We build small punch presses and maintain them under service contracts, so we pay for repairs. We need an electrohydraulic linear amplifier, the control unit that makes the hydraulic ram follow step commands.

1. Quantity and price: 300 a year, aiming at €1,500 each.
2. Ram motion: up to 1,000 mm/s at 80 l/min, losing at most 70 bar in the unit, both ways. Command step 0.05 mm or finer. The ram may trail by 20 mm while moving and must settle within ±0.1 mm.
3. Oil: 250 bar supply; leak line at 1 bar or less. The ram's return side is always at supply pressure, so one line is controlled.
4. Cabinet: a five-phase stepper driver (70 V, 1.5 A, up to 1,400 rpm), 24 V for a reference signal, and earth, through one cable. There is no position controller.
5. Press bore, depths from the mounting face: Ø45 H8 for 75 mm, then Ø34 up to the rack, with 145 mm in all. Supply opens at 16 mm and the ram line at 26 mm, each 6 mm across. The rack is module 0.7, 15 mm wide, centred at 111 mm, its pitch line 7 mm off the bore axis.
6. Press face, x and y from the bore axis, y up: M8 at (±29, ±42); Ø5 pin at (-30, -32); Ø15 leak-oil bush at (-16.5, 36), 6 mm deep. Return oil leaves through a sealed spigot that needs a 2.5 mm recess: radius 30 round the bore, sides leaning in 12°, flat end at y -47, corners R7.
7. Room behind the face, cables apart: 180 mm long, x -42 to 105, y -55 to 90. The unit lies level.
8. Mass: 5 kg without cable.
9. Life: 10 million strokes in oil mist and punching shock.
10. Service: fitted from behind with hand tools; electrical parts changed without opening the oil side.

# The design

**What the ram asks of the command**

A rack pitch line 7 mm from the axis and module 0.7 give a pinion of 20 teeth, so one turn is π × 14 = 44 mm of ram. A step of 0.05 mm then needs at least 880 steps a turn. A 200-step motor in half steps gives 0.11 mm and fails. A five-phase motor with 500 steps gives 1,000 half steps, or 0.044 mm. At 1,000 mm/s it turns at 1,364 rpm, inside the driver's 1,400. No gearing is needed.

**Comparing two angles without a controller**

A proportional valve with an encoder would need a position controller, which the cabinet lacks. I compare mechanically instead. The motor turns a valve spool, the rack turns a nut, and a thread between them shifts the spool by the difference. The ram moves until the two angles agree.

The bore already holds the oil ports and points at the rack, so everything lies on one axis: motor, coupling, spool, nut, pinion.

The thread is Tr12 x 3 and the spool travels ±1 mm. That is ±120° of lag, or 14.7 mm of ram. A 2 mm lead would need ±180°, which is 22 mm and over the limit. It would also leave no room for a stop within one turn. A Ø4 pin in the spool meets a lug on the nut at ±120°, so the thread cannot jam.

**Passing 80 l/min through a 10 mm spool**

Only one ram line is controlled, so a three-way valve is enough. One land, 3.5 mm wide, exactly covers the work groove. Raised, it joins supply to ram; lowered, ram to return.

Fully open, the edge gives π × 10 × 1 = 31 mm². In series with it are six Ø3 supply holes (42 mm²), the space round the Ø6.5 neck (45 mm²) and six Ø3 work holes (42 mm²). Together they act as one opening of about 20 mm², which passes roughly 100 l/min at 70 bar with a discharge factor of 0.7.

The price aim decides how the ports are made. Spark-eroded windows would be larger, but 22 drilled holes pass enough. Return oil runs back through four Ø7 bores beside the spool, leaves by ten of the holes and enters the flange's recess. About 1.4 mm of steel remains between the supply holes and these bores.

Spool and cartridge are case-hardened 16MnCr5, turned, milled and ground. Each spool is ground to its bore with 8 µm of play.

**Keeping pressure off the spool's ends**

A Ø3 bore joins both end chambers, so the only thrust from their pressure is 1 bar on the Ø8 stem, about 5 N. A groove between two O-rings and a drilling in the flange lead their oil to the leak port. With that port on top, thread and bearings stay in oil. The seals on stem and pinion see only leak pressure.

**Thread play and torque**

A spring of 1.2 mm wire, compressed 5.5 mm at null, pushes spool and nut apart with about 90 N. Near null the thread therefore rests on one flank. The nut is phosphor bronze against the hardened spool.

At worst the spring gives 106 N and the oil flow an estimated 154 N. With friction of 0.1 the thread needs 260 N × 5.25 mm × 0.196 = 0.27 N m, against 0.9 N m rated. The pinion takes the same torque, which is 38 N at the rack. Two 71901 angular-contact bearings carry it.

A shim under the bearings, ground to 1 ±0.6 mm, sets the hydraulic null midway between the stops.

**A coupling that lets the spool slide**

A bellows coupling has no play, but it would push back as the spool moves. I use an Oldham coupling: steel tongues in an acetal disc. The spool's tongue stays at least 3 mm deep in its slot. The nominal 0.03 mm of play in each slot adds up to 0.25°, or 0.03 mm of ram.

A notch in the driver's rim passes an inductive switch once a turn for the reference signal. The Ø8 switch is wider than the 6 mm notch and cannot enter it.

**Holding it together**

The flange is milled from C45. An aluminium block behind it houses the coupling and stands 0.2 mm clear, so its four M5 screws clamp the seal carrier and the cartridge's collar. Oil that passes the stem seal leaves through two grooves beside the motor.

Four hexagon posts hold the motor and carry the end block, which guards a bought viscous damper that calms stepper resonance. The motor's back stays 0.2 mm clear of the end block, so the posts take the clamping.

**Wiring in oil mist**

The main cable enters a connection box with an eight-pole strip, an earth stud and a membrane vent. The box is sand-cast A356, because 300 a year hardly repays a die-casting tool. The smaller lead box is milled from bar. A link cable runs between them and ends in a plug at the motor. Lids and covers are laser-cut sheet on foam gaskets.

**Order of assembly and service**

The cartridge enters the flange from behind. Shaft, bearings, nut, spring and spool are built as one train, set in the nose on the shim, and screwed onto the cartridge. Then come seal carrier, driver and block; after them motor, posts, end block and boxes.

To change the motor, take off the lead box, end block and posts, and draw the motor back. The block stays, so the oil side remains closed. The switch unscrews through the connection box.

**Check against the brief**

- Price €1,500 at 300 a year: not costed. Drilled ports, the sand-cast box and catalogue motor, bearings and seals serve it.
- 80 l/min at 70 bar: to be tested both ways; about 100 l/min by estimate from supply to ram, and the return way must still be summed.
- 1,000 mm/s: to be tested, with the motor's torque at 1,364 rpm.
- Command step: met, 0.044 mm.
- Trailing distance: met, 14.7 mm at the stop.
- Settling within ±0.1 mm: to be tested.
- 250 bar supply and 1 bar leak line: to be tested.
- Cabinet supply and single cable: met; nine cores in the main cable carry five phases, three switch wires and earth.
- Bore: met. The Ø44.9 part ends at 67.3 mm, the Ø30.5 part at 96.3 mm and the tip at 129.3 mm. The grooves meet the ports at 16 and 26 mm, and the teeth, 100.3 to 119.8 mm, cover the rack.
- Press face: met; holes, bush seat and recess are as given.
- Room: met. Length 160.7 mm, x -37 to 92.4, y -49 to 78.3.
- Mass: met by estimate, 4.5 kg.
- 10 million strokes in oil mist and punching shock: to be tested. The spring is the doubt, at about 1,100 MPa in each full stroke; its swing from 760 MPa must be checked against the wire's fatigue limit, and the spring resized if it fails.
- Service: met, but a socket on the upper M8 screws must be under 18 mm across to pass the lead box.

Three weak spots stay open. The stop is rigid: a stall from full speed gives an estimated 9 N m, which bends the stop pin at about 560 MPa (1,090 N × 3.25 mm on Ø4). No position controller would notice a blocked ram, so the buyer must say whether the control can limit the command then; otherwise the stop needs a cushion. The coupling's flanks are held to ±0.012 mm, and if all four in a slot fall the wrong way the 0.03 mm of play is gone, so each disc is tried for free sliding. The other way it grows to 0.078 mm, or 0.08 mm of ram for both slots. That is ±0.04 mm of the ±0.1 mm allowed for settling; if the settling test fails, the flanks must be held tighter or the parts paired. Fully open to return, the oil flow can overcome the spring and the thread can cross its play; this does not happen near null, where position is set. Before release the thread's wear from this must be worked out, and the spring strengthened if need be.

design.py (build123d, millimetres) builds the pieces and their assembly, and ends with product, the parts list, where each made piece names the folder of its shop programs. Part 1 of 3:

FILE: design.py
"""Electrohydraulic linear amplifier for the ram of a punch press.

A five-phase stepper turns a three-way spool whose thread runs in the nut of the feedback
pinion. The spool shifts by the angle between the two and meters oil until the ram, through
its rack, has turned the pinion as far as the motor.
"""
from math import acos, atan2, cos, degrees, hypot, pi, radians, sin, sqrt, tan

from build123d import *


# ---- General
EDGE = 0.5  # edge break and lead-in
PILOT_PLAY = 0.04  # comes off every spigot
PRESS = 0.02  # comes off the seat of every pressed pin and key
REAM_STOCK = 0.2
CENTRE_D = 3  # 60 degree centre holes
PITCH = {2: 0.4, 3: 0.5, 4: 0.7, 5: 0.8}
CLEAR = {3: 3.4, 4: 4.5, 5: 5.5, 8: 9}
DRILL_PAST = 3  # pitches of core hole under a blind thread
MOUNT_M, BLOCK_M, PLATE_M, POST_M, BOX_M, COUPLING_M = 8, 5, 5, 4, 4, 4  # thread sizes
DAMPER_M, LID_M, BRACKET_M, EARTH_M, SOCKET_M, STRIP_M = 3, 3, 3, 3, 3, 2

# ---- Heights of the stack
END_H = 21
MOTOR_L = 81
BLOCK_H = 37
FLANGE_H = 21.5
CLAMP_GAP = 0.2  # the block stands off the flange, so that its screws clamp carrier and cartridge
MOTOR_Z = END_H
BLOCK_Z = MOTOR_Z + MOTOR_L
BLOCK_TOP = BLOCK_Z + BLOCK_H
FLANGE_Z = BLOCK_TOP + CLAMP_GAP

# ---- Stepper motor
FRAME = 60
BOLT_SQUARE = 50
MOTOR_FLANGE_T, MOTOR_CORNER_R = 6, 4
MOTOR_PILOT_D, MOTOR_PILOT_H = 36, 2
MOTOR_BODY_D, MOTOR_BORE_D = 57, 53
MOTOR_RELIEF_R, MOTOR_RIB_R = 4.5, 1.5
RIBBED = (19, 68)
RIBS, RIB_PITCH, RIB_T, RIB_FIRST = 7, 6.6, 1.8, 23.8
ROD_AT, ROD_D, ROD_HEAD, ROD_WELL = (-16.5, -27), 3, (5.5, 2.5), (8.5, 3)  # four tie rods; each head's well breaks out of the flange's side
ROD_L = 70
MOTOR_END_GAP = 0.2  # the posts bear, not the motor's back
REAR_PILOT_D, REAR_PILOT_H = 40, 1.5
SHAFT_D, SHAFT_FRONT, SHAFT_REAR, SHAFT_FLAT = 8, 15, 15.5, 3.5
MOTOR_BEARING = (8, 22, 7)  # 608
MOTOR_BEARING_Z = (3, 71)
MOTOR_HUB_D, MOTOR_WALL = 28, 4
STACK = (18, 63)
POLES, ROTOR_TEETH, ROTOR_D, AIR_GAP, COIL_HEAD = 10, 50, 30.6, 0.2, 6
LEAD_Z, LEAD_D, LEAD_HOLE, LEAD_POST_Y = 96, 4, 6, 22
EARTH_POST, EARTH_POST_D = (4, 17), 4  # the housing's earth terminal
CORNERS = [(i * BOLT_SQUARE / 2, j * BOLT_SQUARE / 2) for i, j in ((-1, -1), (1, -1), (1, 1), (-1, 1))]

# ---- Posts
POST_AF = 7
POST_L = MOTOR_L - MOTOR_FLANGE_T
POST_STUD, POST_STUD_THREAD, POST_TAP = 14, 10, 12

# ---- End block and damper
DAMPER_POCKET_DEPTH = 17
END_CBORE_D, END_CBORE_DEPTH = 7.5, 4.5
PLATE_W, PLATE_T, PLATE_X = 39, 10, -3
PLATE_SCREWS = (29, 12.5)
PLATE_TAP = 7.5
PLATE_HOLES = [(PLATE_X + i * PLATE_SCREWS[0] / 2, j * PLATE_SCREWS[1] / 2) for i in (-1, 1) for j in (-1, 1)]
KEY_WINDOW_D = 10  # under each side plate; a key reaches the damper's set screw through it
DAMPER_D, DAMPER_L, DAMPER_HUB_D, DAMPER_HUB_H = 38, 13, 18, 5
DAMPER_Z = MOTOR_Z - SHAFT_REAR

# ---- Block
BLOCK_L, BLOCK_W = 74, 60
BLOCK_SCREWS = [(i * 29, j * 17) for i in (-1, 1) for j in (-1, 1)]
BLOCK_CBORE_D, BLOCK_CBORE_DEPTH, BLOCK_TAP, BOX_TAP = 10, 16, 11, 9.5
WEEP_W, WEEP_DEPTH = 4, 3.5  # two grooves join the counterbores across the bore and drain it beside the motor
SWITCH_Z, SWITCH_D, SWITCH_PITCH, SWITCH_L = 130, 8, 1, 40
SWITCH_GAP = SWITCH_PITCH  # screwed in until it touches the driver's rim, then one turn back
BOX_SCREWS = [(-24.5, 123), (24.5, 123)]  # y, z
LEAD_BOX_SCREWS = [(-9, 108), (9, 108)]  # x, z

# ---- Oldham coupling: a hub on the motor, an acetal disc, and a driver on the spool that slides in it
COUPLING_D, HUB_H, TONGUE_W, TONGUE_H = 28, 7, 5, 5.5
DISC_H, DISC_HOLE, SLOT_DEPTH, SLOT_PLAY = 13, 8.4, 6, 0.03
FLANK_BAND = 0.012
COUPLING_Z = BLOCK_Z + 3
DISC_Z = COUPLING_Z + HUB_H
DRIVER_TOP = SWITCH_Z + HUB_H / 2
DRIVER_PIN_L = 24
FLAG_W, FLAG_DEPTH = 6, 4  # the notch that the reference switch finds; the switch's face is wider and cannot enter it
KEY_B, KEY_L, KEY_SEAT, KEY_PLAY = 2, 10, 1.2, 0.01  # DIN 6885 A, keyway JS9
KEYWAY_TO = SHAFT_D / 2 + 1
MOTOR_KEY_Z = COUPLING_Z + 5.5

# ---- Flange
FLANGE_L, FLANGE_W, FLANGE_CORNER_R = 72, 98, 1
MOUNT_HOLES = [(i * 29, j * 42) for i in (-1, 1) for j in (-1, 1)]  # for M8
LOCATING_HOLE, LOCATING_D, LOCATING_DEPTH = (-30, -32), 5, 8
BUSH_SEAT, BUSH_SEAT_D, BUSH_SEAT_DEPTH = (-16.5, 36), 15, 6  # the leak-oil port, for the machine's sealing bush
DRAIN_D, DRAIN_L, DRAIN_PLUG_D, DRAIN_PLUG_L = 3, 35, 4, 4  # drilled in from the back and plugged there
RECESS_R, RECESS_LEAN, RECESS_END, RECESS_CORNER_R, RECESS_DEPTH = 30, 12, 47, 7, 2.5
TANK_LEDGE, TANK_END_R = 1, 3.2
TANK_DEPTH = 10
DOWEL_D, DOWEL_L, DOWEL_Y, DOWEL_IN, DOWEL_HOLE = 3, 12, 26, 8.5, 9  # holds the cartridge while the nose is tightened

# ---- Seal carrier
CARRIER_PILOT_H, CARRIER_RIM_H, CARRIER_PLUG_H = 3, 3, 6
CARRIER_Z = BLOCK_TOP - CARRIER_PILOT_H
CARRIER_H = CARRIER_PILOT_H + CARRIER_RIM_H + CARRIER_PLUG_H
CARRIER_RING_Z, CARRIER_HOLE_D = 9.5, 9
SHAFT_SEAL, SEAL_SEAT, SEAL_OVER = (SHAFT_D, 22, 7), 7.5, 0.2  # DIN 3760 A

# ---- Cartridge, heights from its foot
CART_Z = BLOCK_TOP + CARRIER_RIM_H
CART_D, STEP_D, GALLERY_D = 45, 42, 37  # f7 in the machine's H8 bore
COLLAR_D, COLLAR_H, COLLAR_R, COLLAR_PLAY = 56, 4, 0.5, 0.2
FOOT_D = 46  # a step larger, so that no O-ring is pushed across the flange's drain hole
PORT_H = 3.5
TANK_PORT, SUPPLY_PORT, WORK_PORT = 16, 33, 43  # lower edges
GALLERIES = [(TANK_PORT, 21), (SUPPLY_PORT, SUPPLY_PORT + PORT_H), (WORK_PORT, WORK_PORT + PORT_H)]
STEPS = [(21, 22.5), (29.5, SUPPLY_PORT), (WORK_PORT + PORT_H, 49.5)]
CORD, RING_GROOVE_DEPTH, RING_ROOM, BACKUP_T = 1.8, 1.5, 2.3, 1.3
RING_GROOVE_D = CART_D - 2 * RING_GROOVE_DEPTH
LAND_SEALS = [(26, -1), (39.8, 1), (53, 1)]  # groove's middle, side of the back-up ring
FOOT_RING_Z, LEAK_GROOVE, TANK_RING_Z = 6.5, (9, 11.5), 13.8  # the leak oil's groove lies between two O-rings
CART_SHOULDER = 64.5
NOSE_PILOT_D, NOSE_PILOT_H = 41, 3
NOSE_THREAD_D, NOSE_PITCH, CART_THREAD = 40, 1.5, (70, 78)
CART_RELIEF = (NOSE_PILOT_D - 2 * RING_GROOVE_DEPTH, CART_SHOULDER + NOSE_PILOT_H, CART_THREAD[0])  # holds the nose's O-ring
CART_H = CART_THREAD[1]
CHAMBER_D, FOOT_CHAMBER_D, VALVE_BORE = 31, 34, (7, 56)
SPOOL_D = 10
SPOOL_PLAY = 0.008
PORT_GROOVE_D, RETURN_GROOVE_D, RETURN_PORT = 14, 19, 48.5
PORT_ANGLE, WINDOW_FLOOR = -45, 15.5  # the slots' floor, from the axis
PORT_DRILL, PORT_PITCH = 3, 4
PORT_HOLES = [(5, 9.5), (3, 11.5), (3, 11.5)]  # count and depth a side for tank, supply and work
# Four bores join the return groove to the tank groove, past both end chambers, and are plugged at the foot
RETURN_R, RETURN_ANGLES = 12, (60, 120, 240, 300)  # from the ports' line
RETURN_M, RETURN_PITCH, RETURN_PLUG_L, RETURN_TAP = 8, 1, 8, 11  # DIN 906
# The end chambers take only what passes the lands. A bore joins them, and a cross hole drains it to the leak oil's groove
LEAK_R, LEAK_D, LEAK_CROSS_D = 13.5, 3, 2

# ---- Spool, heights from its foot
SPOOL_Z = BLOCK_Z + 20
STROKE, LEAD = 1, 3
LAG = 360 * STROKE / LEAD
STEM_D, NECK_D = SHAFT_D - 0.03, 6.5
DRIVER_PIN_Z = SWITCH_Z - SPOOL_Z
SEAL_LAND = (29, 52)
BALANCE_GROOVES, BALANCE_W, BALANCE_D = (32.5, 43, 46, 49), 1, 9.2
METER_LAND = (CART_Z + WORK_PORT - SPOOL_Z, CART_Z + WORK_PORT + PORT_H - SPOOL_Z)  # zero lap
GUIDE_LAND = (72, 83)
STOP_PIN_Z, STOP_PIN_D, STOP_PIN_L = 80, 4, 14
STOP_RELIEF = (75.5, 77)  # parts the running land from the boss that the pressed pin swells
SPOOL_THREAD, SPOOL_RELIEF_D = (87.5, 96.5), 8.3
SPOOL_L = SPOOL_THREAD[1]
TR_D, TR_ROOT_D, TR_NUT_D, TR_NUT_ROOT_D, TR_TIP, TR_ANGLE = 12, 8.5, 9, 12.5, 1, 30  # Tr12 x 3
SPRING_BORE_D, SPRING_BORE_DEPTH = 6.5, 13.5
SPRING_MOUTH_D = 7.3  # 60 degrees, the second grinding centre

# ---- Nut sleeve, heights from its foot
NUT_Z = CART_Z + VALVE_BORE[1] + 1.5
NUT_D, NUT_L, LUG_H, SKIRT_BORE_D = 20, 30, 6.5, 13
NUT_THREAD, NUT_RELIEF_D = (9, 17.5), 12.8
SPIGOT_D, SPIGOT_L, CROSS_PIN_D = 10, 8, 3
NUT_VENT_D, NUT_VENT_Z = 2, 20
SPOOL_GROOVE_Z = SPOOL_THREAD[0]  # where the groove crosses +x
NUT_GROOVE_Z = SPOOL_Z + SPOOL_GROOVE_Z + LEAD / 2 - NUT_Z

# ---- Pinion shaft, heights from its foot
PINION_Z = NUT_Z + NUT_L - SPIGOT_L
SPIGOT_PLAY = 0.02
SPRING_SEAT = 1  # depth of the spring's seat in the spigot's end
SPRING_Z = SPOOL_Z + SPOOL_L - SPRING_BORE_DEPTH
BEARING = (12, 24, 6)  # 71901
SEAT_OVER = 0.01  # k5
LOCK_PITCH, LOCK_THREAD, LOCK_RELIEF, LOCK_RELIEF_D = 1, (SPIGOT_L, 12), (12, 13.5), 10.6
MODULE, TEETH, PINION_D = 0.7, 20, 15
TEETH_FROM, TEETH_TO = 39.5, 59
TEETH_END, PINION_COLLAR = (11.5, 62), (11, 62.7)  # diameter, height
JOURNAL_D, JOURNAL_FROM, PINION_L = 8, 64, 68.5
# Near the null the spring outweighs friction and flow force, so the valve always shuts with the thread on the same flank
BACKLASH_SPRING = {"wire": 1.2, "outer": 6.3, "active_coils": 9.5, "free_length": 23,
                   "fitted_length": PINION_Z + SPRING_SEAT - SPRING_Z}

# ---- Nose, gland and bearing stack, heights from each piece's foot
NOSE_Z = CART_Z + CART_SHOULDER
CAP_D, CAP_H, NOSE_D, NOSE_H, NOSE_FILLET = 44.9, 21.5, 30.5, 50.5, 0.8
RIM_D, RIM_Z = 29.5, 47.5
CAP_THREAD, CAP_DEPTH, CAP_RELIEF_D = (CART_THREAD[0] - CART_SHOULDER, 15), 18.5, 40.4
THROAT_D, BEARING_SHOULDER = 21, 26.5
GLAND_THREAD_D, GLAND_PITCH, NOSE_RELIEF, NOSE_RELIEF_D = 26, 1, (39, 41), 26.4
SHIM_T, SHIM_OD = 1, 23.9
SHIM_RANGE = 0.6  # it is ground up to so much thicker or thinner, to put the null midway between the stops
BEARING_Z = NOSE_Z + BEARING_SHOULDER + SHIM_T
GLAND_Z = BEARING_Z + 2 * BEARING[2]
# The gland has no head, and follows the bearings 2 down or 1.5 up inside the nose
GLAND_H, GLAND_BORE, GLAND_TIP_D, GLAND_TIP_H = 9.5, 15.6, 23.6, 1.5
PINION_SEAL, PINION_SEAL_SEAT = (15, 21, 3), 4
SPANNER_HOLE_D, SPANNER_HOLE_R, SPANNER_HOLE_DEPTH = 2.5, 10, 3
NOTCH_W, NOTCH_ANGLE = 4, -85
SPACER_D, SPACER_BORE, SPACER_EDGE = PINION_SEAL[0], 12.05, 0.3
SPACER_L = PINION_Z + TEETH_FROM - GLAND_Z
DOG_H, DOG_Y, DOG_PLAY = 1.5, 6.3, 0.1  # the spacer's dog stands beside a flat at the foot of the teeth
LOCK_NUT_D, LOCK_NUT_H, LOCK_NUT_AF, LOCK_NUT_FACE_D = 19, 4, 17, 15.6

# ---- Connection box, from the middle of its mounting face
BOX_X, BOX_Z = BLOCK_L / 2, 121
BOX_L, BOX_W, BOX_H, BOX_R, DRAFT = 50.5, 72, 49, 3, 1
SUMP_X, SUMP_Z, SUMP_BLEND = (7, 47.5), -30.5, 1.5
BOX_BACK, ROOM_W, ROOM_H, ROOM_R, ROOM_FILLET = 4.5, 62, 40, 3, 2
BOSS_R, BOSS_L = 4.5, 9.5
SUMP_OPENING_X, SUMP_OPENING_R = (13, 41), 6
LID_T, COVER_T, GASKET_T, GASKET_GAP = 2, 2.5, 0.8, 0.5  # gaskets of closed-cell nitrile foam
GASKET_SPACER = (3.2, 5)  # sits in the gasket at each screw and sets its squeeze
LID_SCREWS = [(i * 31.5, j * 20) for i in (-1, 1) for j in (-1, 1)]  # y, z
COVER_SCREWS = [(x, j * 31.5) for x in (11.3, 43.2) for j in (-1, 1)]
COVER_CSK, LID_TAP = 6.7, 6.5
BRACKET_SCREWS = [(24.5, j * 11.5) for j in (-1, 1)]  # x, z
BRACKET_SPOT_D, BRACKET_SPOT_DEPTH, BRACKET_SPOT_R = 15, 2.5, 2
SPOT = 0.5  # depth of the other spot faces
EARTH_AT, EARTH_SPOT_D = (23.5, -25), 8
EARTH_WASHER, BOND_WASHER = (3.2, 6, 0.4), (4.3, 8, 0.5)  # DIN 6798 A; their teeth bite through skin and anodising
VENT_AT, VENT_D, VENT_H, VENT_SPOT_D = (16, 0), 22, 10, 22
SWITCH_WINDOW_D, SWITCH_SPOT_D, BOX_SCREW_SPOT_D = 9, 16, 9
WINDOW_RING, WINDOW_RING_DEPTH = 10, 1.4  # the O-ring that seals the window against the block
WINDOW_RING_SEAT = WINDOW_RING + 2 * CORD
ENTRY_PITCH, ENTRY_DEPTH = 1.5, 12
MAIN_ENTRY, MAIN_ENTRY_D, MAIN_SPOT_D = (34, 7.5), 20, 28  # x, z, M20 x 1.5
LINK_ENTRY, SMALL_ENTRY_D, LINK_SPOT_D = (34, -21.5), 12, 17  # M12 x 1.5
BRACKET_T, BRACKET_R, BRACKET_H, BRACKET_FOOT, BRACKET_X, BRACKET_END = 3, 3, 29, 17, 31, 28
BRACKET_ARM = 9  # low in the box, it leaves the main gland, the switch and the box screws free
STRIP_POLES, STRIP_PITCH, STRIP_W, STRIP_H, STRIP_WIRE_H = 8, 5, 14, 11, 3.5
STRIP_L, STRIP_FOOT, STRIP_FOOT_T = STRIP_POLES * STRIP_PITCH + 1, 6, 4  # screwed by a foot at each end
STRIP_Y, STRIP_Z = 1.5, (BRACKET_ARM - BRACKET_H) / 2
STRIP_SCREWS = [(STRIP_Y + i * (STRIP_L + STRIP_FOOT) / 2, STRIP_Z) for i in (-1, 1)]

# ---- Lead box, from the middle of its back
ADAPTER_T, ADAPTER_Z = 15, (79, 121)
LEAD_BOX_Y, LEAD_BOX_Z = BLOCK_W / 2 + ADAPTER_T, 101.5
LEAD_BOX_L, LEAD_BOX_H, LEAD_BOX_DEPTH, LEAD_BOX_R = 40, 39, 28, 4
LEAD_ROOM, LEAD_ROOM_R, LEAD_FLOOR, LEAD_SPOT_DEPTH = (32, 24), 9, 5, 2
LEAD_LID_H, LEAD_LID_R = 30, 3
LEAD_LID_SCREWS = [(i * 16.5, j * 11.5) for i in (-1, 1) for j in (-1, 1)]  # x, z
SIDE_ENTRY = (18.5, -3)  # y, z
BLANK_D, BLANK_H, BLANK_SEAL_T = 17, 3, 1.5
GROMMET_OVER = 0.3
SOCKET_L, PLUG_L, SOCKET_W, SOCKET_EAR = 11, 10, 9, 8  # the socket stands over the lead's hole and faces the lid
SOCKET_SCREWS = [(i * SOCKET_EAR, LEAD_Z - LEAD_BOX_Z) for i in (-1, 1)]  # x, z

# ---- Cable, coil and plug
CABLE_D, LINK_D, CORE_D = 13, 6, 1.4
LINK_LOOP = 40
COIL_TURN, COIL_TILT, COIL_BACK, COIL_SIDE = -38, -13, 240, -5
COIL_A, COIL_B = 155, 134
BUNDLE_HALF, BUNDLE_R, BUNDLE_LANES, FIRST_LANE = 20, 10, 10, 1.4
COIL_FROM, COIL_TO = 275, 245 - 9 * 360
TIE_ANGLES, TIE_W, TIE_T, TIE_BITE = (60, 247), 4.8, 1.3, 0.5
PLUG_AT, PLUG_ANGLE, PLUG_GLAND_L = (-152, -108, 10), 157, 28
HOOD_W, HOOD_T = 43, 30
HOOD_PANEL, HOOD_PANEL_DEPTH = (26, 22), 0.5
HOOD_L = 60

BASE = (Align.CENTER, Align.CENTER, Align.MIN)
TOP = (Align.CENTER, Align.CENTER, Align.MAX)
X, Y, Z = Vector(1, 0, 0), Vector(0, 1, 0), Vector(0, 0, 1)


def facing(at, way):
    """A place whose z points along way."""
    return Location(Plane(origin=at, z_dir=way, x_dir=Y if abs(Vector(way).X) > 0.9 else X))


def turned(outline, mode=Mode.ADD):
    """Revolves an outline of (diameter, height) about Z."""
    with BuildSketch(Plane.XZ, mode=Mode.PRIVATE) as section:
        Polygon(*[(d / 2, z) for d, z in outline], align=None)
    revolve(section.sketch, Axis.Z, mode=mode)


def ring(inner, outer, z0, z1, mode=Mode.SUBTRACT):
    turned([(inner, z0), (outer, z0), (outer, z1), (inner, z1)], mode)


def hole(d, depth):
    Cylinder(d / 2, depth, align=TOP, mode=Mode.SUBTRACT)


def tapped(d, depth):
    """A blind metric thread with its core hole."""
    hole(d, depth)
    hole(d - PITCH[d], depth + DRILL_PAST * PITCH[d])


def lead_in(d, size=EDGE):
    Cone(d / 2 - size, d / 2 + size, 2 * size, align=TOP, mode=Mode.SUBTRACT)


def shaft_outline(steps):
    """The closed outline of a solid of revolution from its (diameter, height) steps."""
    return [(0, steps[0][1]), *steps, (0, steps[-1][1])]


def centre_hole(d=CENTRE_D):
    Cone(d / 2, 0, d / 2 / tan(radians(30)), align=BASE, mode=Mode.SUBTRACT)


def inner_corner(piece, z):
    """The root of a turned shoulder."""
    return piece.edges().filter_by(GeomType.CIRCLE).filter_by_position(Axis.Z, z - 0.1, z + 0.1).sort_by(SortBy.RADIUS)[0]


def thread_turns(root_d, open_d, z, count):
    """Turns of a trapezoidal groove whose middle crosses +x at height z."""
    flare = abs(open_d - root_d) / 2 * tan(radians(TR_ANGLE / 2))
    with BuildPart(mode=Mode.PRIVATE) as groove:
        with BuildSketch(Plane.XZ):
            Polygon((root_d / 2, -TR_TIP / 2), (open_d / 2, -TR_TIP / 2 - flare),
                    (open_d / 2, TR_TIP / 2 + flare), (root_d / 2, TR_TIP / 2), align=None)
        sweep(path=Edge.make_helix(LEAD, LEAD, root_d / 2), is_frenet=True)
    return [Pos(0, 0, z + k * LEAD) * groove.part for k in range(count)]


def polar(r, angle):
    return r * cos(radians(angle)), r * sin(radians(angle))


# ======== Valve

def recess_corners(inset):
    """Where the recess's right flank leaves its round part, and where it meets its end."""
    r, lean = RECESS_R - inset, radians(RECESS_LEAN)
    end = RECESS_END - inset
    return (r * cos(lean), -r * sin(lean)), ((r - end * sin(lean)) / cos(lean), -end)


def recess_outline():
    (x0, y0), (x1, y1) = recess_corners(0)
    with BuildSketch(mode=Mode.PRIVATE) as recess:
        with BuildLine():
            ThreePointArc((x0, y0), (0, RECESS_R), (-x0, y0))
            FilletPolyline((-x0, y0), (-x1, y1), (x1, y1), (x0, y0), radius=RECESS_CORNER_R)
        make_face()
    return recess.sketch


def tank_outline():
    """The crescent that gathers the return oil."""
    r, lean = RECESS_R - TANK_LEDGE, radians(RECESS_LEAN)
    out, along = Vector(cos(lean), -sin(lean)), Vector(-sin(lean), -cos(lean))
    horn = out * (r - TANK_END_R) + along * sqrt(4 * r * TANK_END_R)
    flank, hub = horn + out * TANK_END_R, horn.normalized() * r
    x1, y1 = recess_corners(TANK_LEDGE)[1]
    with BuildSketch(mode=Mode.PRIVATE) as tank:
        with BuildLine():
            FilletPolyline((-flank.X, flank.Y), (-x1, y1), (x1, y1), flank, radius=RECESS_CORNER_R - TANK_LEDGE)
            for side in (1, -1):
                RadiusArc((side * flank.X, flank.Y), (side * hub.X, hub.Y), -side * TANK_END_R)
            ThreePointArc(hub, (0, -r), (-hub.X, hub.Y))
        make_face()
    return tank.sketch


FLANGE_CBORE, FLANGE_STEP = (CART_Z + z - FLANGE_Z for z in (COLLAR_H, LEAK_GROOVE[1]))
DRAIN_Z = FLANGE_STEP - DRAIN_D / 2 - 0.1
DRAIN_MOUTH = (BUSH_SEAT[0], FLANGE_W / 2, DRAIN_Z)


def flange_outline():
    with BuildSketch(mode=Mode.PRIVATE) as outline:
        RectangleRounded(FLANGE_L, FLANGE_W, FLANGE_CORNER_R)
    return outline.sketch


def make_flange():
    with BuildPart() as flange:
        extrude(flange_outline(), amount=FLANGE_H)
        chamfer(flange.edges().group_by(Axis.Z)[0] + flange.edges().group_by(Axis.Z)[-1], EDGE)
        extrude(Pos(0, 0, FLANGE_H) * recess_outline(), amount=RECESS_DEPTH, dir=-Z, mode=Mode.SUBTRACT)
        extrude(Pos(0, 0, FLANGE_H) * tank_outline(), amount=TANK_DEPTH, dir=-Z, mode=Mode.SUBTRACT)
        with Locations((0, 0, FLANGE_H)):
            with Locations(*MOUNT_HOLES):
                hole(CLEAR[MOUNT_M], FLANGE_H)
                lead_in(CLEAR[MOUNT_M])
            with Locations(LOCATING_HOLE):
                hole(LOCATING_D, LOCATING_DEPTH)
                hole(LOCATING_D - REAM_STOCK, LOCATING_DEPTH + 1)
                lead_in(LOCATING_D)
            with Locations(BUSH_SEAT):
                hole(BUSH_SEAT_D, BUSH_SEAT_DEPTH)
                lead_in(BUSH_SEAT_D)
                hole(LEAK_CROSS_D, FLANGE_H - DRAIN_Z)
        with Locations((0, 0, FLANGE_H - RECESS_DEPTH)):
            lead_in(CART_D)
        with Locations(facing(DRAIN_MOUTH, Y)):
            hole(DRAIN_D, DRAIN_L)
            hole(DRAIN_PLUG_D, DRAIN_PLUG_L)
        with Locations(facing((0, 0, 0), -Z)):
            hole(CART_D, FLANGE_H)
            hole(FOOT_D, FLANGE_STEP)
            hole(COLLAR_D + COLLAR_PLAY, FLANGE_CBORE)
            lead_in(COLLAR_D + COLLAR_PLAY)
            with Locations(*BLOCK_SCREWS):
                tapped(BLOCK_M, BLOCK_TAP)
        with Locations(facing((0, 0, FLANGE_CBORE), -Z)):
            lead_in(FOOT_D, 2 * EDGE)
        with Locations(facing((0, 0, FLANGE_STEP), -Z)):
            Cone(CART_D / 2, FOOT_D / 2, (FOOT_D - CART_D) / 2, align=TOP, mode=Mode.SUBTRACT)
        with Locations(facing((0, DOWEL_Y, FLANGE_CBORE), -Z)):
            hole(DOWEL_D - PRESS, DOWEL_HOLE)
            hole(DOWEL_D - REAM_STOCK, DOWEL_HOLE + 1)
    return flange.part


CART_FIT, FOOT_FIT, FOOT_GROOVE_D = CART_D - PILOT_PLAY, FOOT_D - PILOT_PLAY, FOOT_D - 2 * RING_GROOVE_DEPTH
CART_OUTSIDE = [(COLLAR_D - 2 * EDGE, 0), (COLLAR_D, EDGE), (COLLAR_D, COLLAR_H), (FOOT_FIT, COLLAR_H), (FOOT_FIT, LEAK_GROOVE[0]),
                (CART_FIT, LEAK_GROOVE[0]), (CART_FIT, CART_SHOULDER), (NOSE_PILOT_D - PILOT_PLAY, CART_SHOULDER),
                (NOSE_PILOT_D - PILOT_PLAY, CART_SHOULDER + NOSE_PILOT_H), (NOSE_THREAD_D, CART_SHOULDER + NOSE_PILOT_H),
                (NOSE_THREAD_D, CART_H - 1), (NOSE_THREAD_D - 2, CART_H)]
CART_GROOVES = [*((STEP_D, *step) for step in [LEAK_GROOVE, *STEPS]), *((GALLERY_D, *gallery) for gallery in GALLERIES),
                *((RING_GROOVE_D, z - (RING_ROOM + BACKUP_T) / 2, z + (RING_ROOM + BACKUP_T) / 2) for z, _ in LAND_SEALS),
                *((d, z - RING_ROOM / 2, z + RING_ROOM / 2) for d, z in ((FOOT_GROOVE_D, FOOT_RING_Z), (RING_GROOVE_D, TANK_RING_Z))),
                CART_RELIEF]
CART_FOOT_BORE = [(FOOT_CHAMBER_D + 2 * EDGE, 0), (FOOT_CHAMBER_D, 3 * EDGE), (FOOT_CHAMBER_D, VALVE_BORE[0]), (SPOOL_D, VALVE_BORE[0])]
CART_HEAD_BORE = [(SPOOL_D, VALVE_BORE[1] - EDGE), (SPOOL_D + 2 * EDGE, VALVE_BORE[1]), (CHAMBER_D, VALVE_BORE[1]),
                  (CHAMBER_D, CART_H - EDGE), (CHAMBER_D + 2 * EDGE, CART_H)]
CART_PORT_GROOVES = [(d, z, z + PORT_H) for d, z in (
    (RETURN_GROOVE_D, TANK_PORT), (PORT_GROOVE_D, SUPPLY_PORT), (PORT_GROOVE_D, WORK_PORT), (RETURN_GROOVE_D, RETURN_PORT))]
WINDOW_H = PORT_H - 0.2
WINDOW_HEIGHTS = [z + PORT_H / 2 for z in (TANK_PORT, SUPPLY_PORT, WORK_PORT)]
RETURNS = [(*polar(RETURN_R, angle), VALVE_BORE[0]) for angle in RETURN_ANGLES]
RETURN_DEPTH = RETURN_PORT + PORT_H - VALVE_BORE[0]
LEAK_MOUTH = (0, STEP_D / 2, sum(LEAK_GROOVE) / 2)
DOWEL_ANGLE, DOWEL_SLOT_W = 90 - PORT_ANGLE, DOWEL_D + 0.1


def make_cartridge():
    """The valve sleeve, its ports along x."""
    with BuildPart() as cartridge:
        turned(shaft_outline(CART_OUTSIDE))
        fillet(inner_corner(cartridge, COLLAR_H), COLLAR_R)
        for d, z0, z1 in CART_GROOVES:
            ring(d, COLLAR_D, z0, z1)
        turned(shaft_outline(CART_FOOT_BORE + CART_HEAD_BORE), Mode.SUBTRACT)
        for d, z0, z1 in CART_PORT_GROOVES:
            ring(0, d, z0, z1)
        for side in (1, -1):
            for z, (count, depth) in zip(WINDOW_HEIGHTS, PORT_HOLES):
                with Locations(facing((side * WINDOW_FLOOR, 0, z), side * X)):
                    Box(CART_D, WINDOW_H, CART_D / 2, align=BASE, mode=Mode.SUBTRACT)
                    with GridLocations(PORT_PITCH, 1, count, 1):
                        hole(PORT_DRILL, depth)
        with Locations(*[facing(at, -Z) for at in RETURNS]):
            hole(RETURN_M - RETURN_PITCH, RETURN_DEPTH)
            hole(RETURN_M, RETURN_TAP)
        with Locations((0, LEAK_R, VALVE_BORE[1])):
            hole(LEAK_D, VALVE_BORE[1] - VALVE_BORE[0])
        with Locations(facing(LEAK_MOUTH, Y)):
            hole(LEAK_CROSS_D, STEP_D / 2 - LEAK_R)
        with BuildSketch(), Locations(Rot(0, 0, DOWEL_ANGLE)), Locations((DOWEL_Y + DOWEL_D, 0)):
            SlotCenterToCenter(2 * DOWEL_D, DOWEL_SLOT_W)
        extrude(amount=COLLAR_H, mode=Mode.SUBTRACT)
    return cartridge.part


LAND_D = SPOOL_D - SPOOL_PLAY
SPOOL_OUTSIDE = [(STEM_D - 1.4, 0), (STEM_D, 1), (STEM_D, SEAL_LAND[0]), (LAND_D - 2 * EDGE, SEAL_LAND[0]), (LAND_D, SEAL_LAND[0] + EDGE),
                 (LAND_D, GUIDE_LAND[1]), (SPOOL_RELIEF_D, GUIDE_LAND[1]), (SPOOL_RELIEF_D, SPOOL_THREAD[0])]
SPOOL_HEAD = [(TR_D, SPOOL_THREAD[0]), (TR_D, SPOOL_L - 1), (TR_D - 2, SPOOL_L)]
SPOOL_NECKS = [(NECK_D, SEAL_LAND[1], METER_LAND[0]), (NECK_D, METER_LAND[1], GUIDE_LAND[0]), (NECK_D, *STOP_RELIEF)]
SPOOL_GROOVES = [(BALANCE_D, z - BALANCE_W / 2, z + BALANCE_W / 2) for z in BALANCE_GROOVES]


def make_spool():
    with BuildPart() as spool:
        turned(shaft_outline(SPOOL_HEAD))
        for turn in thread_turns(TR_ROOT_D, TR_D + 0.4, SPOOL_GROOVE_Z - LEAD, 5):
            add(turn, mode=Mode.SUBTRACT)
        turned(shaft_outline(SPOOL_OUTSIDE))
        for d, z0, z1 in SPOOL_NECKS + SPOOL_GROOVES:
            ring(d, TR_D, z0, z1)
        with Locations((0, 0, SPOOL_L)):
            hole(SPRING_BORE_D, SPRING_BORE_DEPTH)
        with Locations(facing((0, 0, SPOOL_L), -Z)):
            centre_hole(SPRING_MOUTH_D)
        with Locations(facing((SPOOL_D / 2, 0, STOP_PIN_Z), X)):
            hole(STOP_PIN_D - PRESS, SPOOL_D)
        with Locations(facing((0, SHAFT_D / 2, DRIVER_PIN_Z), Y)):
            hole(CROSS_PIN_D, SHAFT_D)
        centre_hole()
    return spool.part


def lug_outline(reach):
    """The two stop faces, which the pin meets at the ends of the lag, out to reach from their apex."""
    half = radians(180 - LAG)
    apex = -STOP_PIN_D / 2 / sin(half)
    return [(apex - reach * cos(half), reach * sin(half)), (apex, 0), (apex - reach * cos(half), -reach * sin(half))]


NUT_RIM = [(NUT_D, NUT_L - EDGE), (NUT_D - 2 * EDGE, NUT_L)]
NUT_MOUTH = [(SPIGOT_D + 2 * EDGE, NUT_L), (SPIGOT_D, NUT_L - EDGE), (SPIGOT_D, NUT_L - SPIGOT_L)]


def make_nut_sleeve():
    with BuildPart() as nut:
        ring(TR_NUT_D, NUT_D, *NUT_THREAD, Mode.ADD)
        for turn in thread_turns(TR_NUT_ROOT_D, TR_NUT_D - 0.4, NUT_GROOVE_Z - 2 * LEAD, 5):
            add(turn, mode=Mode.SUBTRACT)
        turned([(SKIRT_BORE_D, 0), (NUT_D, 0), (NUT_D, NUT_THREAD[0]), (SKIRT_BORE_D, NUT_THREAD[0])])
        turned([(NUT_RELIEF_D, NUT_THREAD[1]), (NUT_D, NUT_THREAD[1]), *NUT_RIM, *NUT_MOUTH, (NUT_RELIEF_D, NUT_L - SPIGOT_L)])
        with BuildSketch():
            Circle(NUT_D)
            Polygon(*reversed(lug_outline(NUT_D)), align=None, mode=Mode.SUBTRACT)
        extrude(amount=LUG_H, mode=Mode.SUBTRACT)
        with Locations(facing((0, NUT_D / 2, NUT_L - SPIGOT_L / 2), Y)):
            hole(CROSS_PIN_D, NUT_D)
        with Locations(facing((0, NUT_D / 2, NUT_VENT_Z), Y)):  # vents the spring's room
            hole(NUT_VENT_D, NUT_D / 2)
    return nut.part


SEAT_D = BEARING[0] + SEAT_OVER
PINION_FOOT = [(SPIGOT_D - 1, 0), (SPIGOT_D - SPIGOT_PLAY, EDGE), (SPIGOT_D - SPIGOT_PLAY, SPIGOT_L), (BEARING[0] - 1.2, SPIGOT_L),
               (BEARING[0], SPIGOT_L + 0.6), (BEARING[0], LOCK_RELIEF[1]), (SEAT_D, LOCK_RELIEF[1]), (SEAT_D, TEETH_FROM)]
PINION_HEAD = [(PINION_D - 1, TEETH_FROM), (PINION_D, TEETH_FROM + 1), (PINION_D, TEETH_TO), TEETH_END, (PINION_COLLAR[0], TEETH_END[1]),
               PINION_COLLAR, (JOURNAL_D, JOURNAL_FROM), (JOURNAL_D, PINION_L - EDGE), (JOURNAL_D - 2 * EDGE, PINION_L)]


def tooth_gap():
    """One gap of the 20 degree involute teeth, on +x."""
    pitch_r, pressure = MODULE * TEETH / 2, radians(20)
    base_r, root_r, tip_r = pitch_r * cos(pressure), pitch_r - 1.25 * MODULE, pitch_r + MODULE

    def flank(r, side):
        roll = acos(min(base_r / r, 1))
        angle = pi / 2 / TEETH + tan(roll) - roll - tan(pressure) + pressure
        return r * cos(angle), side * r * sin(angle)

    with BuildSketch(mode=Mode.PRIVATE) as gap:
        with BuildLine():
            Polyline(flank(base_r, -1), flank(root_r, -1), flank(root_r, 1), flank(base_r, 1))
            for side in (1, -1):
                ThreePointArc(flank(base_r, side), flank(pitch_r, side), flank(tip_r, side))
            Line(flank(tip_r, 1), flank(tip_r, -1))
        make_face()
    return gap.sketch


def make_pinion_shaft():
    with BuildPart() as shaft:
        turned(shaft_outline(PINION_FOOT + PINION_HEAD))
        ring(LOCK_RELIEF_D, PINION_D, *LOCK_RELIEF)
        with BuildSketch(Plane.XY.offset(TEETH_FROM)), PolarLocations(0, TEETH, start_angle=180 / TEETH):
            add(tooth_gap())
        extrude(amount=JOURNAL_FROM - TEETH_FROM, mode=Mode.SUBTRACT)
        with Locations(facing((0, SPIGOT_D / 2, SPIGOT_L / 2), Y)):
            hole(CROSS_PIN_D, SPIGOT_D)
        with Locations((0, DOG_PLAY - DOG_Y, TEETH_FROM)):
            Box(PINION_D, PINION_D, DOG_H + DOG_PLAY, align=(Align.CENTER, Align.MAX, Align.MIN), mode=Mode.SUBTRACT)
        with Locations(facing((0, 0, 0), -Z)):
            hole(SPRING_BORE_D, SPRING_SEAT)
        with Locations((0, 0, SPRING_SEAT), facing((0, 0, PINION_L), -Z)):
            centre_hole()
    return shaft.part


SPACER_OUTSIDE = [(SPACER_D - 2 * SPACER_EDGE, 0), (SPACER_D, SPACER_EDGE), (SPACER_D, SPACER_L + DOG_H)]


def make_spacer():
    """The pinion's seal runs on it."""
    with BuildPart() as spacer:
        turned([(SPACER_BORE, 0), *SPACER_OUTSIDE, (SPACER_BORE, SPACER_L + DOG_H)])
        with Locations((0, -DOG_Y, SPACER_L)):
            Box(2 * SPACER_D, SPACER_D, DOG_H, align=(Align.CENTER, Align.MIN, Align.MIN), mode=Mode.SUBTRACT)
    return spacer.part


LOCK_NUT_OUTSIDE = [(LOCK_NUT_D, 0), (LOCK_NUT_D, LOCK_NUT_H - EDGE), (LOCK_NUT_FACE_D, LOCK_NUT_H - EDGE), (LOCK_NUT_FACE_D, LOCK_NUT_H)]


def make_lock_nut():
    with BuildPart() as nut:
        turned([(BEARING[0], 0), *LOCK_NUT_OUTSIDE, (BEARING[0], LOCK_NUT_H)])
        with BuildSketch():
            RegularPolygon(LOCK_NUT_AF / 2, 6, major_radius=False)
        extrude(amount=LOCK_NUT_H, mode=Mode.INTERSECT)
    return nut.part


def make_null_shim():
    with BuildPart() as shim:
        ring(THROAT_D, SHIM_OD, 0, SHIM_T, Mode.ADD)
    return shim.part


NOSE_OUTSIDE = [(CAP_D, 0), (CAP_D, CAP_H - EDGE), (CAP_D - 2 * EDGE, CAP_H), (NOSE_D, CAP_H),
                (NOSE_D, RIM_Z - EDGE), (RIM_D, RIM_Z), (RIM_D, NOSE_H - EDGE), (RIM_D - 2 * EDGE, NOSE_H)]
CAP_BORE = [(NOSE_PILOT_D + 2 * EDGE, 0), (NOSE_PILOT_D, EDGE), (NOSE_PILOT_D, CAP_THREAD[0]), (NOSE_THREAD_D, CAP_THREAD[0]),
            (NOSE_THREAD_D, CAP_DEPTH), (THROAT_D, CAP_DEPTH)]
NOSE_BORE = [(THROAT_D, BEARING_SHOULDER), (BEARING[1], BEARING_SHOULDER), (BEARING[1], NOSE_RELIEF[0] - EDGE), (BEARING[1] + EDGE, NOSE_RELIEF[0]),
             (GLAND_THREAD_D, NOSE_RELIEF[0]), (GLAND_THREAD_D, RIM_Z), (NOSE_RELIEF_D, RIM_Z), (NOSE_RELIEF_D, NOSE_H)]


def make_nose():
    with BuildPart() as nose:
        turned(shaft_outline(NOSE_OUTSIDE))
        fillet(inner_corner(nose, CAP_H), NOSE_FILLET)
        turned(shaft_outline(CAP_BORE + NOSE_BORE), Mode.SUBTRACT)
        ring(0, CAP_RELIEF_D, CAP_THREAD[1], CAP_DEPTH)
        ring(0, NOSE_RELIEF_D, *NOSE_RELIEF)
        with Locations((0, 0, RIM_Z)):  # two spanner notches
            Box(NOSE_D, NOTCH_W, NOSE_H - RIM_Z, align=BASE, mode=Mode.SUBTRACT)
    return nose.part


GLAND_OUTSIDE = [(GLAND_TIP_D, 0), (GLAND_TIP_D, GLAND_TIP_H), (GLAND_THREAD_D - 1.4, GLAND_TIP_H), (GLAND_THREAD_D, GLAND_TIP_H + 0.7),
                 (GLAND_THREAD_D, GLAND_H - EDGE), (GLAND_THREAD_D - 2 * EDGE, GLAND_H)]
GLAND_SEAT = [(PINION_SEAL[1] + 0.4, 0), (PINION_SEAL[1], EDGE), (PINION_SEAL[1], PINION_SEAL_SEAT), (GLAND_BORE, PINION_SEAL_SEAT)]
SPANNER_HOLES = [(i * SPANNER_HOLE_R, 0, GLAND_H) for i in (-1, 1)]


def make_bearing_gland():
    with BuildPart() as gland:
        turned([*GLAND_OUTSIDE, (GLAND_BORE, GLAND_H), *reversed(GLAND_SEAT)])
        with Locations(*SPANNER_HOLES):
            hole(SPANNER_HOLE_D, SPANNER_HOLE_DEPTH)
    return gland.part


CARRIER_RIM_TOP = CARRIER_PILOT_H + CARRIER_RIM_H
CARRIER_PILOT = [(MOTOR_PILOT_D - 1, 0), (MOTOR_PILOT_D - PILOT_PLAY, EDGE), (MOTOR_PILOT_D - PILOT_PLAY, CARRIER_PILOT_H)]
CARRIER_PLUG = [(FOOT_CHAMBER_D - PILOT_PLAY, CARRIER_RIM_TOP), (FOOT_CHAMBER_D - PILOT_PLAY, CARRIER_H - EDGE), (FOOT_CHAMBER_D - 1, CARRIER_H)]
CARRIER_GROOVE = (FOOT_CHAMBER_D - 2 * RING_GROOVE_DEPTH, CARRIER_RING_Z - RING_ROOM / 2, CARRIER_RING_Z + RING_ROOM / 2)
CARRIER_SEAT = [(SHAFT_SEAL[1], CARRIER_H - SEAL_SEAT), (SHAFT_SEAL[1], CARRIER_H - 1), (SHAFT_SEAL[1] + 0.7, CARRIER_H)]


def make_seal_carrier():
    with BuildPart() as carrier:
        turned([(CARRIER_HOLE_D, 0), *CARRIER_PILOT, (COLLAR_D, CARRIER_PILOT_H), (COLLAR_D, CARRIER_RIM_TOP), *CARRIER_PLUG,
                *reversed(CARRIER_SEAT), (CARRIER_HOLE_D, CARRIER_H - SEAL_SEAT)])
        ring(CARRIER_GROOVE[0], FOOT_CHAMBER_D, *CARRIER_GROOVE[1:])
    return carrier.part


def make_backlash_spring():
    sizes = BACKLASH_SPRING
    with BuildPart() as spring:
        ring(sizes["outer"] - 2 * sizes["wire"], sizes["outer"], 0, sizes["fitted_length"], Mode.ADD)
    return spring.part


# ======== Drive

def chamfered_plan(length, width):
    with BuildSketch(mode=Mode.PRIVATE) as plan:
        Rectangle(length, width)
        chamfer(plan.vertices(), EDGE)
    return plan.sketch


def chamfered_block(length, width, height):
    body = extrude(chamfered_plan(length, width), amount=height)
    chamfer(body.edges().group_by(Axis.Z)[0] + body.edges().group_by(Axis.Z)[-1], EDGE)


WEEPS = list(zip(BLOCK_SCREWS[:2], BLOCK_SCREWS[2:]))  # each groove's ends


def make_block():
    with BuildPart() as block:
        chamfered_block(BLOCK_L, BLOCK_W, BLOCK_H)
        with Locations((0, 0, BLOCK_H)):
            hole(MOTOR_PILOT_D, BLOCK_H)
            lead_in(MOTOR_PILOT_D)
        with Locations(facing((0, 0, 0), -Z)):
            lead_in(MOTOR_PILOT_D)
            with Locations(*CORNERS):
                tapped(POST_M, BLOCK_TAP)
            with Locations(*BLOCK_SCREWS):
                hole(CLEAR[BLOCK_M], BLOCK_H)
                hole(BLOCK_CBORE_D, BLOCK_CBORE_DEPTH)
        for (x0, y), (x1, _) in WEEPS:
            with Locations((0, y)):
                Box(x1 - x0, WEEP_W, WEEP_DEPTH, align=BASE, mode=Mode.SUBTRACT)
        with Locations(facing((BLOCK_L / 2, 0, SWITCH_Z - BLOCK_Z), X)):
            hole(SWITCH_D, BLOCK_L / 2)
        with Locations(*[facing((BLOCK_L / 2, y, z - BLOCK_Z), X) for y, z in BOX_SCREWS],
                       *[facing((x, BLOCK_W / 2, z - BLOCK_Z), Y) for x, z in LEAD_BOX_SCREWS]):
            tapped(BOX_M, BOX_TAP)
    return block.part


HUB_L = HUB_H + TONGUE_H
HUB_OUTSIDE = [(COUPLING_D - 2 * EDGE, 0), (COUPLING_D, EDGE), (COUPLING_D, HUB_L - EDGE), (COUPLING_D - 2 * EDGE, HUB_L)]
HUB_BORE = [(SHAFT_D + 2 * EDGE, HUB_L), (SHAFT_D, HUB_L - EDGE), (SHAFT_D, EDGE), (SHAFT_D + 2 * EDGE, 0)]

def tongued_hub():
    """Either end of the coupling; its tongue lies along x."""
    turned(HUB_OUTSIDE + HUB_BORE)
    with BuildSketch(Plane.YZ, mode=Mode.PRIVATE) as cheeks:
        Polygon((TONGUE_W / 2, HUB_H), (COUPLING_D, HUB_H), (COUPLING_D, HUB_L), (TONGUE_W / 2 - EDGE, HUB_L), (TONGUE_W / 2, HUB_L - EDGE), align=None)
    for turn in (0, 180):
        extrude(Rot(0, 0, turn) * cheeks.sketch, amount=COUPLING_D, both=True, mode=Mode.SUBTRACT)


def make_coupling():
    with BuildPart() as coupling:
        tongued_hub()
        with Locations((-KEYWAY_TO / 2, 0, 0)):
            Box(KEYWAY_TO, KEY_B + KEY_PLAY, HUB_L, align=BASE, mode=Mode.SUBTRACT)
        with Locations(facing((COUPLING_D / 2, 0, HUB_H / 2), X)):
            hole(COUPLING_M, COUPLING_D / 2)
    return coupling.part


def make_coupling_disc():
    with BuildPart() as disc:
        ring(DISC_HOLE, COUPLING_D, 0, DISC_H, Mode.ADD)
        Box(2 * COUPLING_D, TONGUE_W + SLOT_PLAY, SLOT_DEPTH, align=BASE, mode=Mode.SUBTRACT)
        with Locations((0, 0, DISC_H)):
            Box(TONGUE_W + SLOT_PLAY, 2 * COUPLING_D, SLOT_DEPTH, align=TOP, mode=Mode.SUBTRACT)
    return disc.part


FLAG_Y = COUPLING_D / 2 - FLAG_DEPTH + FLAG_W / 2  # the middle of the notch's round end


def make_spool_driver():
    """Its rim also flings off any oil that passes the shaft seal."""
    with BuildPart() as driver:
        tongued_hub()
        with BuildSketch(), Locations((0, FLAG_Y + FLAG_W / 2)):
            SlotCenterToCenter(FLAG_W, FLAG_W, rotation=90)
        extrude(amount=HUB_H, mode=Mode.SUBTRACT)
        with Locations(facing((COUPLING_D / 2, 0, HUB_H / 2), X)):
            hole(CROSS_PIN_D, COUPLING_D)
    return driver.part


POST_STUD_PROFILE = [(POST_M, POST_L), (POST_M, POST_L + POST_STUD - EDGE), (POST_M - 2 * EDGE, POST_L + POST_STUD)]


def make_post():
    with BuildPart() as post:
        with BuildSketch():
            RegularPolygon(POST_AF / 2, 6, major_radius=False)
        extrude(amount=POST_L)
        turned(shaft_outline(POST_STUD_PROFILE))
        with Locations(facing((0, 0, 0), -Z)):
            tapped(POST_M, POST_TAP)
    return post.part


def make_end_block():
    with BuildPart() as block:
        chamfered_block(FRAME, FRAME, END_H)
        with Locations((0, 0, END_H)):
            hole(REAR_PILOT_D, DAMPER_POCKET_DEPTH)
            lead_in(REAR_PILOT_D)
        with Locations(facing((0, 0, 0), -Z)), Locations(*CORNERS):
            hole(CLEAR[POST_M], END_H)
            hole(END_CBORE_D, END_CBORE_DEPTH)
        for side in (1, -1):
            with Locations(facing((0, side * FRAME / 2, END_H / 2), side * Y)):
                hole(KEY_WINDOW_D, FRAME / 2)
                with Locations(*PLATE_HOLES):
                    tapped(PLATE_M, PLATE_TAP)
    return block.part


def make_side_plate():
    with BuildPart() as plate:
        chamfered_block(PLATE_W, END_H, PLATE_T)
        with Locations((-PLATE_X, 0, PLATE_T)), Locations(*PLATE_HOLES):
            hole(CLEAR[PLATE_M], PLATE_T)
    return plate.part


# ======== Stepper motor, bought

RODS = [Rot(0, 0, 90 * k) * Pos(*ROD_AT, MOTOR_L - ROD_WELL[1]) for k in range(4)]  # under each head


def make_motor_housing():
    seat_z = MOTOR_BEARING_Z[1]
    with BuildPart() as housing:
        with BuildSketch(mode=Mode.PRIVATE) as plan:
            Rectangle(FRAME, FRAME)
            with GridLocations(FRAME, FRAME, 2, 2):
                side = FRAME - BOLT_SQUARE + 2 * MOTOR_RELIEF_R
                RectangleRounded(side, side, MOTOR_RELIEF_R, mode=Mode.SUBTRACT)
            fillet([v for v in plan.vertices() if max(abs(v.X), abs(v.Y)) > FRAME / 2 - 0.1], MOTOR_RIB_R)
        extrude(Pos(0, 0, MOTOR_END_GAP) * plan.sketch, amount=POST_L - MOTOR_END_GAP)
        ring(MOTOR_BODY_D, 2 * FRAME, *RIBBED)
        for k in range(RIBS):
            extrude(Pos(0, 0, RIB_FIRST + k * RIB_PITCH) * plan.sketch, amount=RIB_T / 2, both=True)
        with BuildSketch(Plane.XY.offset(POST_L)):
            RectangleRounded(FRAME, FRAME, MOTOR_CORNER_R)
            with Locations(*CORNERS):
                Circle(CLEAR[POST_M] / 2, mode=Mode.SUBTRACT)
        extrude(amount=MOTOR_FLANGE_T)
        with Locations(*RODS):
            Cylinder(ROD_WELL[0] / 2, ROD_WELL[1], align=BASE, mode=Mode.SUBTRACT)
            hole(ROD_D, ROD_L)
        ring(0, MOTOR_PILOT_D - PILOT_PLAY, MOTOR_L, MOTOR_L + MOTOR_PILOT_H, Mode.ADD)
        turned(shaft_outline([(MOTOR_BORE_D, 0), (MOTOR_BORE_D, MOTOR_L - MOTOR_WALL), (MOTOR_HUB_D, MOTOR_L - MOTOR_WALL), (MOTOR_HUB_D, seat_z),
                              (MOTOR_BEARING[1], seat_z), (MOTOR_BEARING[1], seat_z + MOTOR_BEARING[2]), (18, seat_z + MOTOR_BEARING[2]),
                              (18, MOTOR_L), (SHAFT_D + 1, MOTOR_L), (SHAFT_D + 1, MOTOR_L + MOTOR_PILOT_H)]), Mode.SUBTRACT)
        with Locations(facing((0, FRAME / 2, LEAD_Z - MOTOR_Z), Y)):
            hole(LEAD_D + 0.4, FRAME / 2 - LEAD_POST_Y)
        with Locations((*EARTH_POST, MOTOR_L - MOTOR_WALL)):
            Cylinder(EARTH_POST_D / 2, EARTH_POST_D, align=TOP)
    return housing.part


def make_motor_tie_rod():
    with BuildPart() as rod:
        turned(shaft_outline([(ROD_D, -ROD_L), (ROD_D, 0), (ROD_HEAD[0], 0), ROD_HEAD]))
        socket(2.5, ROD_HEAD[1], 1.5)
    return rod.part


def make_motor_shield():
    seat_z = MOTOR_BEARING_Z[0]
    with BuildPart() as shield:
        turned([(MOTOR_BEARING[1], -REAR_PILOT_H), (REAR_PILOT_D - PILOT_PLAY, -REAR_PILOT_H), (REAR_PILOT_D - PILOT_PLAY, MOTOR_END_GAP),
                (MOTOR_BORE_D, MOTOR_END_GAP), (MOTOR_BORE_D, MOTOR_WALL), (MOTOR_HUB_D, MOTOR_WALL), (MOTOR_HUB_D, seat_z + MOTOR_BEARING[2]),
                (MOTOR_BEARING[1], seat_z + MOTOR_BEARING[2]), (MOTOR_BEARING[1], seat_z), (18, seat_z), (18, MOTOR_END_GAP),
                (MOTOR_BEARING[1], MOTOR_END_GAP)])
    return shield.part


POLE_W, POLE_SHOE_R, YOKE_R, WINDING_W = 4, 17.5, 23.5, 10
POLE_R = (POLE_SHOE_R + YOKE_R) / 2


def make_motor_stator():
    with BuildPart() as stator:
        with BuildSketch(Plane.XY.offset(STACK[0])):
            Circle(POLE_SHOE_R)
            with PolarLocations(POLE_SHOE_R, POLES, start_angle=180 / POLES):
                Rectangle(8, 2, mode=Mode.SUBTRACT)
            with PolarLocations(POLE_R, POLES):
                Rectangle(YOKE_R - POLE_SHOE_R + 2, POLE_W)
            Circle(ROTOR_D / 2 + AIR_GAP, mode=Mode.SUBTRACT)
        extrude(amount=STACK[1] - STACK[0])
        ring(2 * YOKE_R, MOTOR_BORE_D, *STACK, Mode.ADD)
    return stator.part


def make_motor_windings():
    length = STACK[1] - STACK[0]
    with BuildPart() as windings:
        for k in range(POLES):
            with BuildSketch(Plane(Rot(0, 0, 360 * k / POLES) * facing((POLE_SHOE_R, 0, sum(STACK) / 2), X))):
                RectangleRounded(WINDING_W, length + 2 * COIL_HEAD, WINDING_W / 2 - 1)
                Rectangle(POLE_W, length, mode=Mode.SUBTRACT)
            extrude(amount=YOKE_R - POLE_SHOE_R - 0.7)
        ring(2 * POLE_SHOE_R + 2, 2 * YOKE_R, STACK[1] + COIL_HEAD - 1, STACK[1] + COIL_HEAD + 1, Mode.ADD)  # the pentagon's links
        with Locations((-2, LEAD_POST_Y - 2, STACK[1] + COIL_HEAD)):  # the lead's solder posts
            Box(5, 4, 7.5, align=BASE)
    return windings.part


def make_motor_rotor():
    journal, cup = SHAFT_D - 0.02, (STACK[1] - STACK[0] - 3) / 2
    inner = (MOTOR_BEARING_Z[0] + MOTOR_BEARING[2], MOTOR_BEARING_Z[1])
    with BuildPart() as rotor:
        turned(shaft_outline([(journal - 1, -SHAFT_REAR), (journal, EDGE - SHAFT_REAR), (journal, MOTOR_BEARING_Z[0]), (SHAFT_D, MOTOR_BEARING_Z[0]),
                              (SHAFT_D, inner[0]), (11, inner[0]), (11, STACK[0]), (ROTOR_D - 3, STACK[0]), (ROTOR_D - 3, STACK[1]), (11, STACK[1]),
                              (11, inner[1]), (SHAFT_D, inner[1]), (SHAFT_D, inner[1] + MOTOR_BEARING[2]), (journal, inner[1] + MOTOR_BEARING[2]),
                              (journal, MOTOR_L + SHAFT_FRONT - EDGE), (journal - 1, MOTOR_L + SHAFT_FRONT)]))
        for z, shift in ((STACK[0], 0), (STACK[1] - cup, 180 / ROTOR_TEETH)):  # the cups, half a tooth apart, the magnet between
            with BuildSketch(Plane.XY.offset(z)):
                Circle(ROTOR_D / 2)
                with PolarLocations(ROTOR_D / 2, ROTOR_TEETH, start_angle=shift):
                    Rectangle(1.6, 1.1, mode=Mode.SUBTRACT)
            extrude(amount=cup)
        with BuildSketch(Plane((KEY_SEAT - SHAFT_D / 2, 0, MOTOR_KEY_Z - MOTOR_Z), Z, -X)):
            SlotOverall(KEY_L, KEY_B - PRESS)
        extrude(amount=KEY_B, mode=Mode.SUBTRACT)
        with Locations((SHAFT_FLAT + 1, 0, -SHAFT_REAR)):
            Box(2, SHAFT_D, SHAFT_REAR - 1, align=BASE, mode=Mode.SUBTRACT)
    return rotor.part


def make_damper():
    """A sealed case in which a steel ring floats in silicone oil; the ring is not drawn"""
    with BuildPart() as damper:
        turned([(SHAFT_D, 0), (DAMPER_HUB_D, 0), (DAMPER_HUB_D, DAMPER_HUB_H), (DAMPER_D, DAMPER_HUB_H), (DAMPER_D, DAMPER_L), (SHAFT_D, DAMPER_L)])
        chamfer(damper.faces().sort_by(Axis.Z)[-1].edges(), EDGE)
        with Locations(facing((DAMPER_HUB_D / 2, 0, DAMPER_HUB_H / 2), X)):
            hole(DAMPER_M, DAMPER_HUB_D / 2)
    return damper.part


# ======== Boxes

def box_body(stock=0):
    """The connection box's outside, drafted from the mould's parting, y = 0, with stock on the three faces that are milled."""
    crown, over = BOX_W / 2 * tan(radians(DRAFT)), stock + 2 * BOX_R
    half, near, far = BOX_H / 2 + crown, SUMP_X[0] - crown, SUMP_X[1] + crown
    with BuildPart(mode=Mode.PRIVATE) as body:
        with BuildSketch(Plane.XZ) as parting:
            Polygon((-over, -half), (near, -half), (near, SUMP_Z - over), (far, SUMP_Z - over), (far, -half), (BOX_L + over, -half),
                    (BOX_L + over, half), (-over, half), align=None)
            fillet([v for v in parting.vertices() if 0 < v.X < BOX_L and v.Y > SUMP_Z], SUMP_BLEND)
        extrude(amount=BOX_W / 2, both=True, taper=DRAFT)
        rims = body.edges().group_by(Axis.Y)[0] + body.edges().group_by(Axis.Y)[-1]
        fillet([edge for edge in rims if -stock - BOX_R < edge.center().X < BOX_L + stock + BOX_R and edge.center().Z > SUMP_Z - stock - BOX_R], BOX_R)
        with Locations((-stock, 0, SUMP_Z - stock)):
            Box(BOX_L + 2 * stock, 2 * BOX_W, 2 * BOX_H, align=(Align.MIN, Align.CENTER, Align.MIN), mode=Mode.INTERSECT)
    return body.part


def room_outline(bosses):
    with BuildSketch(mode=Mode.PRIVATE) as room:
        RectangleRounded(ROOM_W, ROOM_H, ROOM_R)
        if bosses:
            with Locations(*LID_SCREWS):
                Circle(BOSS_R, mode=Mode.SUBTRACT)
    return room.sketch


def sump_opening():
    with BuildSketch(mode=Mode.PRIVATE) as opening:
        with Locations((sum(SUMP_OPENING_X) / 2, 0)):
            RectangleRounded(SUMP_OPENING_X[1] - SUMP_OPENING_X[0], ROOM_W, SUMP_OPENING_R)
    return opening.sketch


def box_room(prints=0):
    """The cored room, with core prints of that length."""
    with BuildPart(mode=Mode.PRIVATE) as room:
        extrude(Plane.YZ.offset(BOX_BACK) * room_outline(False), amount=BOX_L - BOSS_L - BOX_BACK, dir=X)
        fillet(room.edges().group_by(Axis.X)[0], ROOM_FILLET)
        extrude(Plane.YZ.offset(BOX_L - BOSS_L) * room_outline(True), amount=BOSS_L + prints, dir=X)
        extrude(sump_opening(), amount=prints - SUMP_Z, dir=-Z)
    return room.part
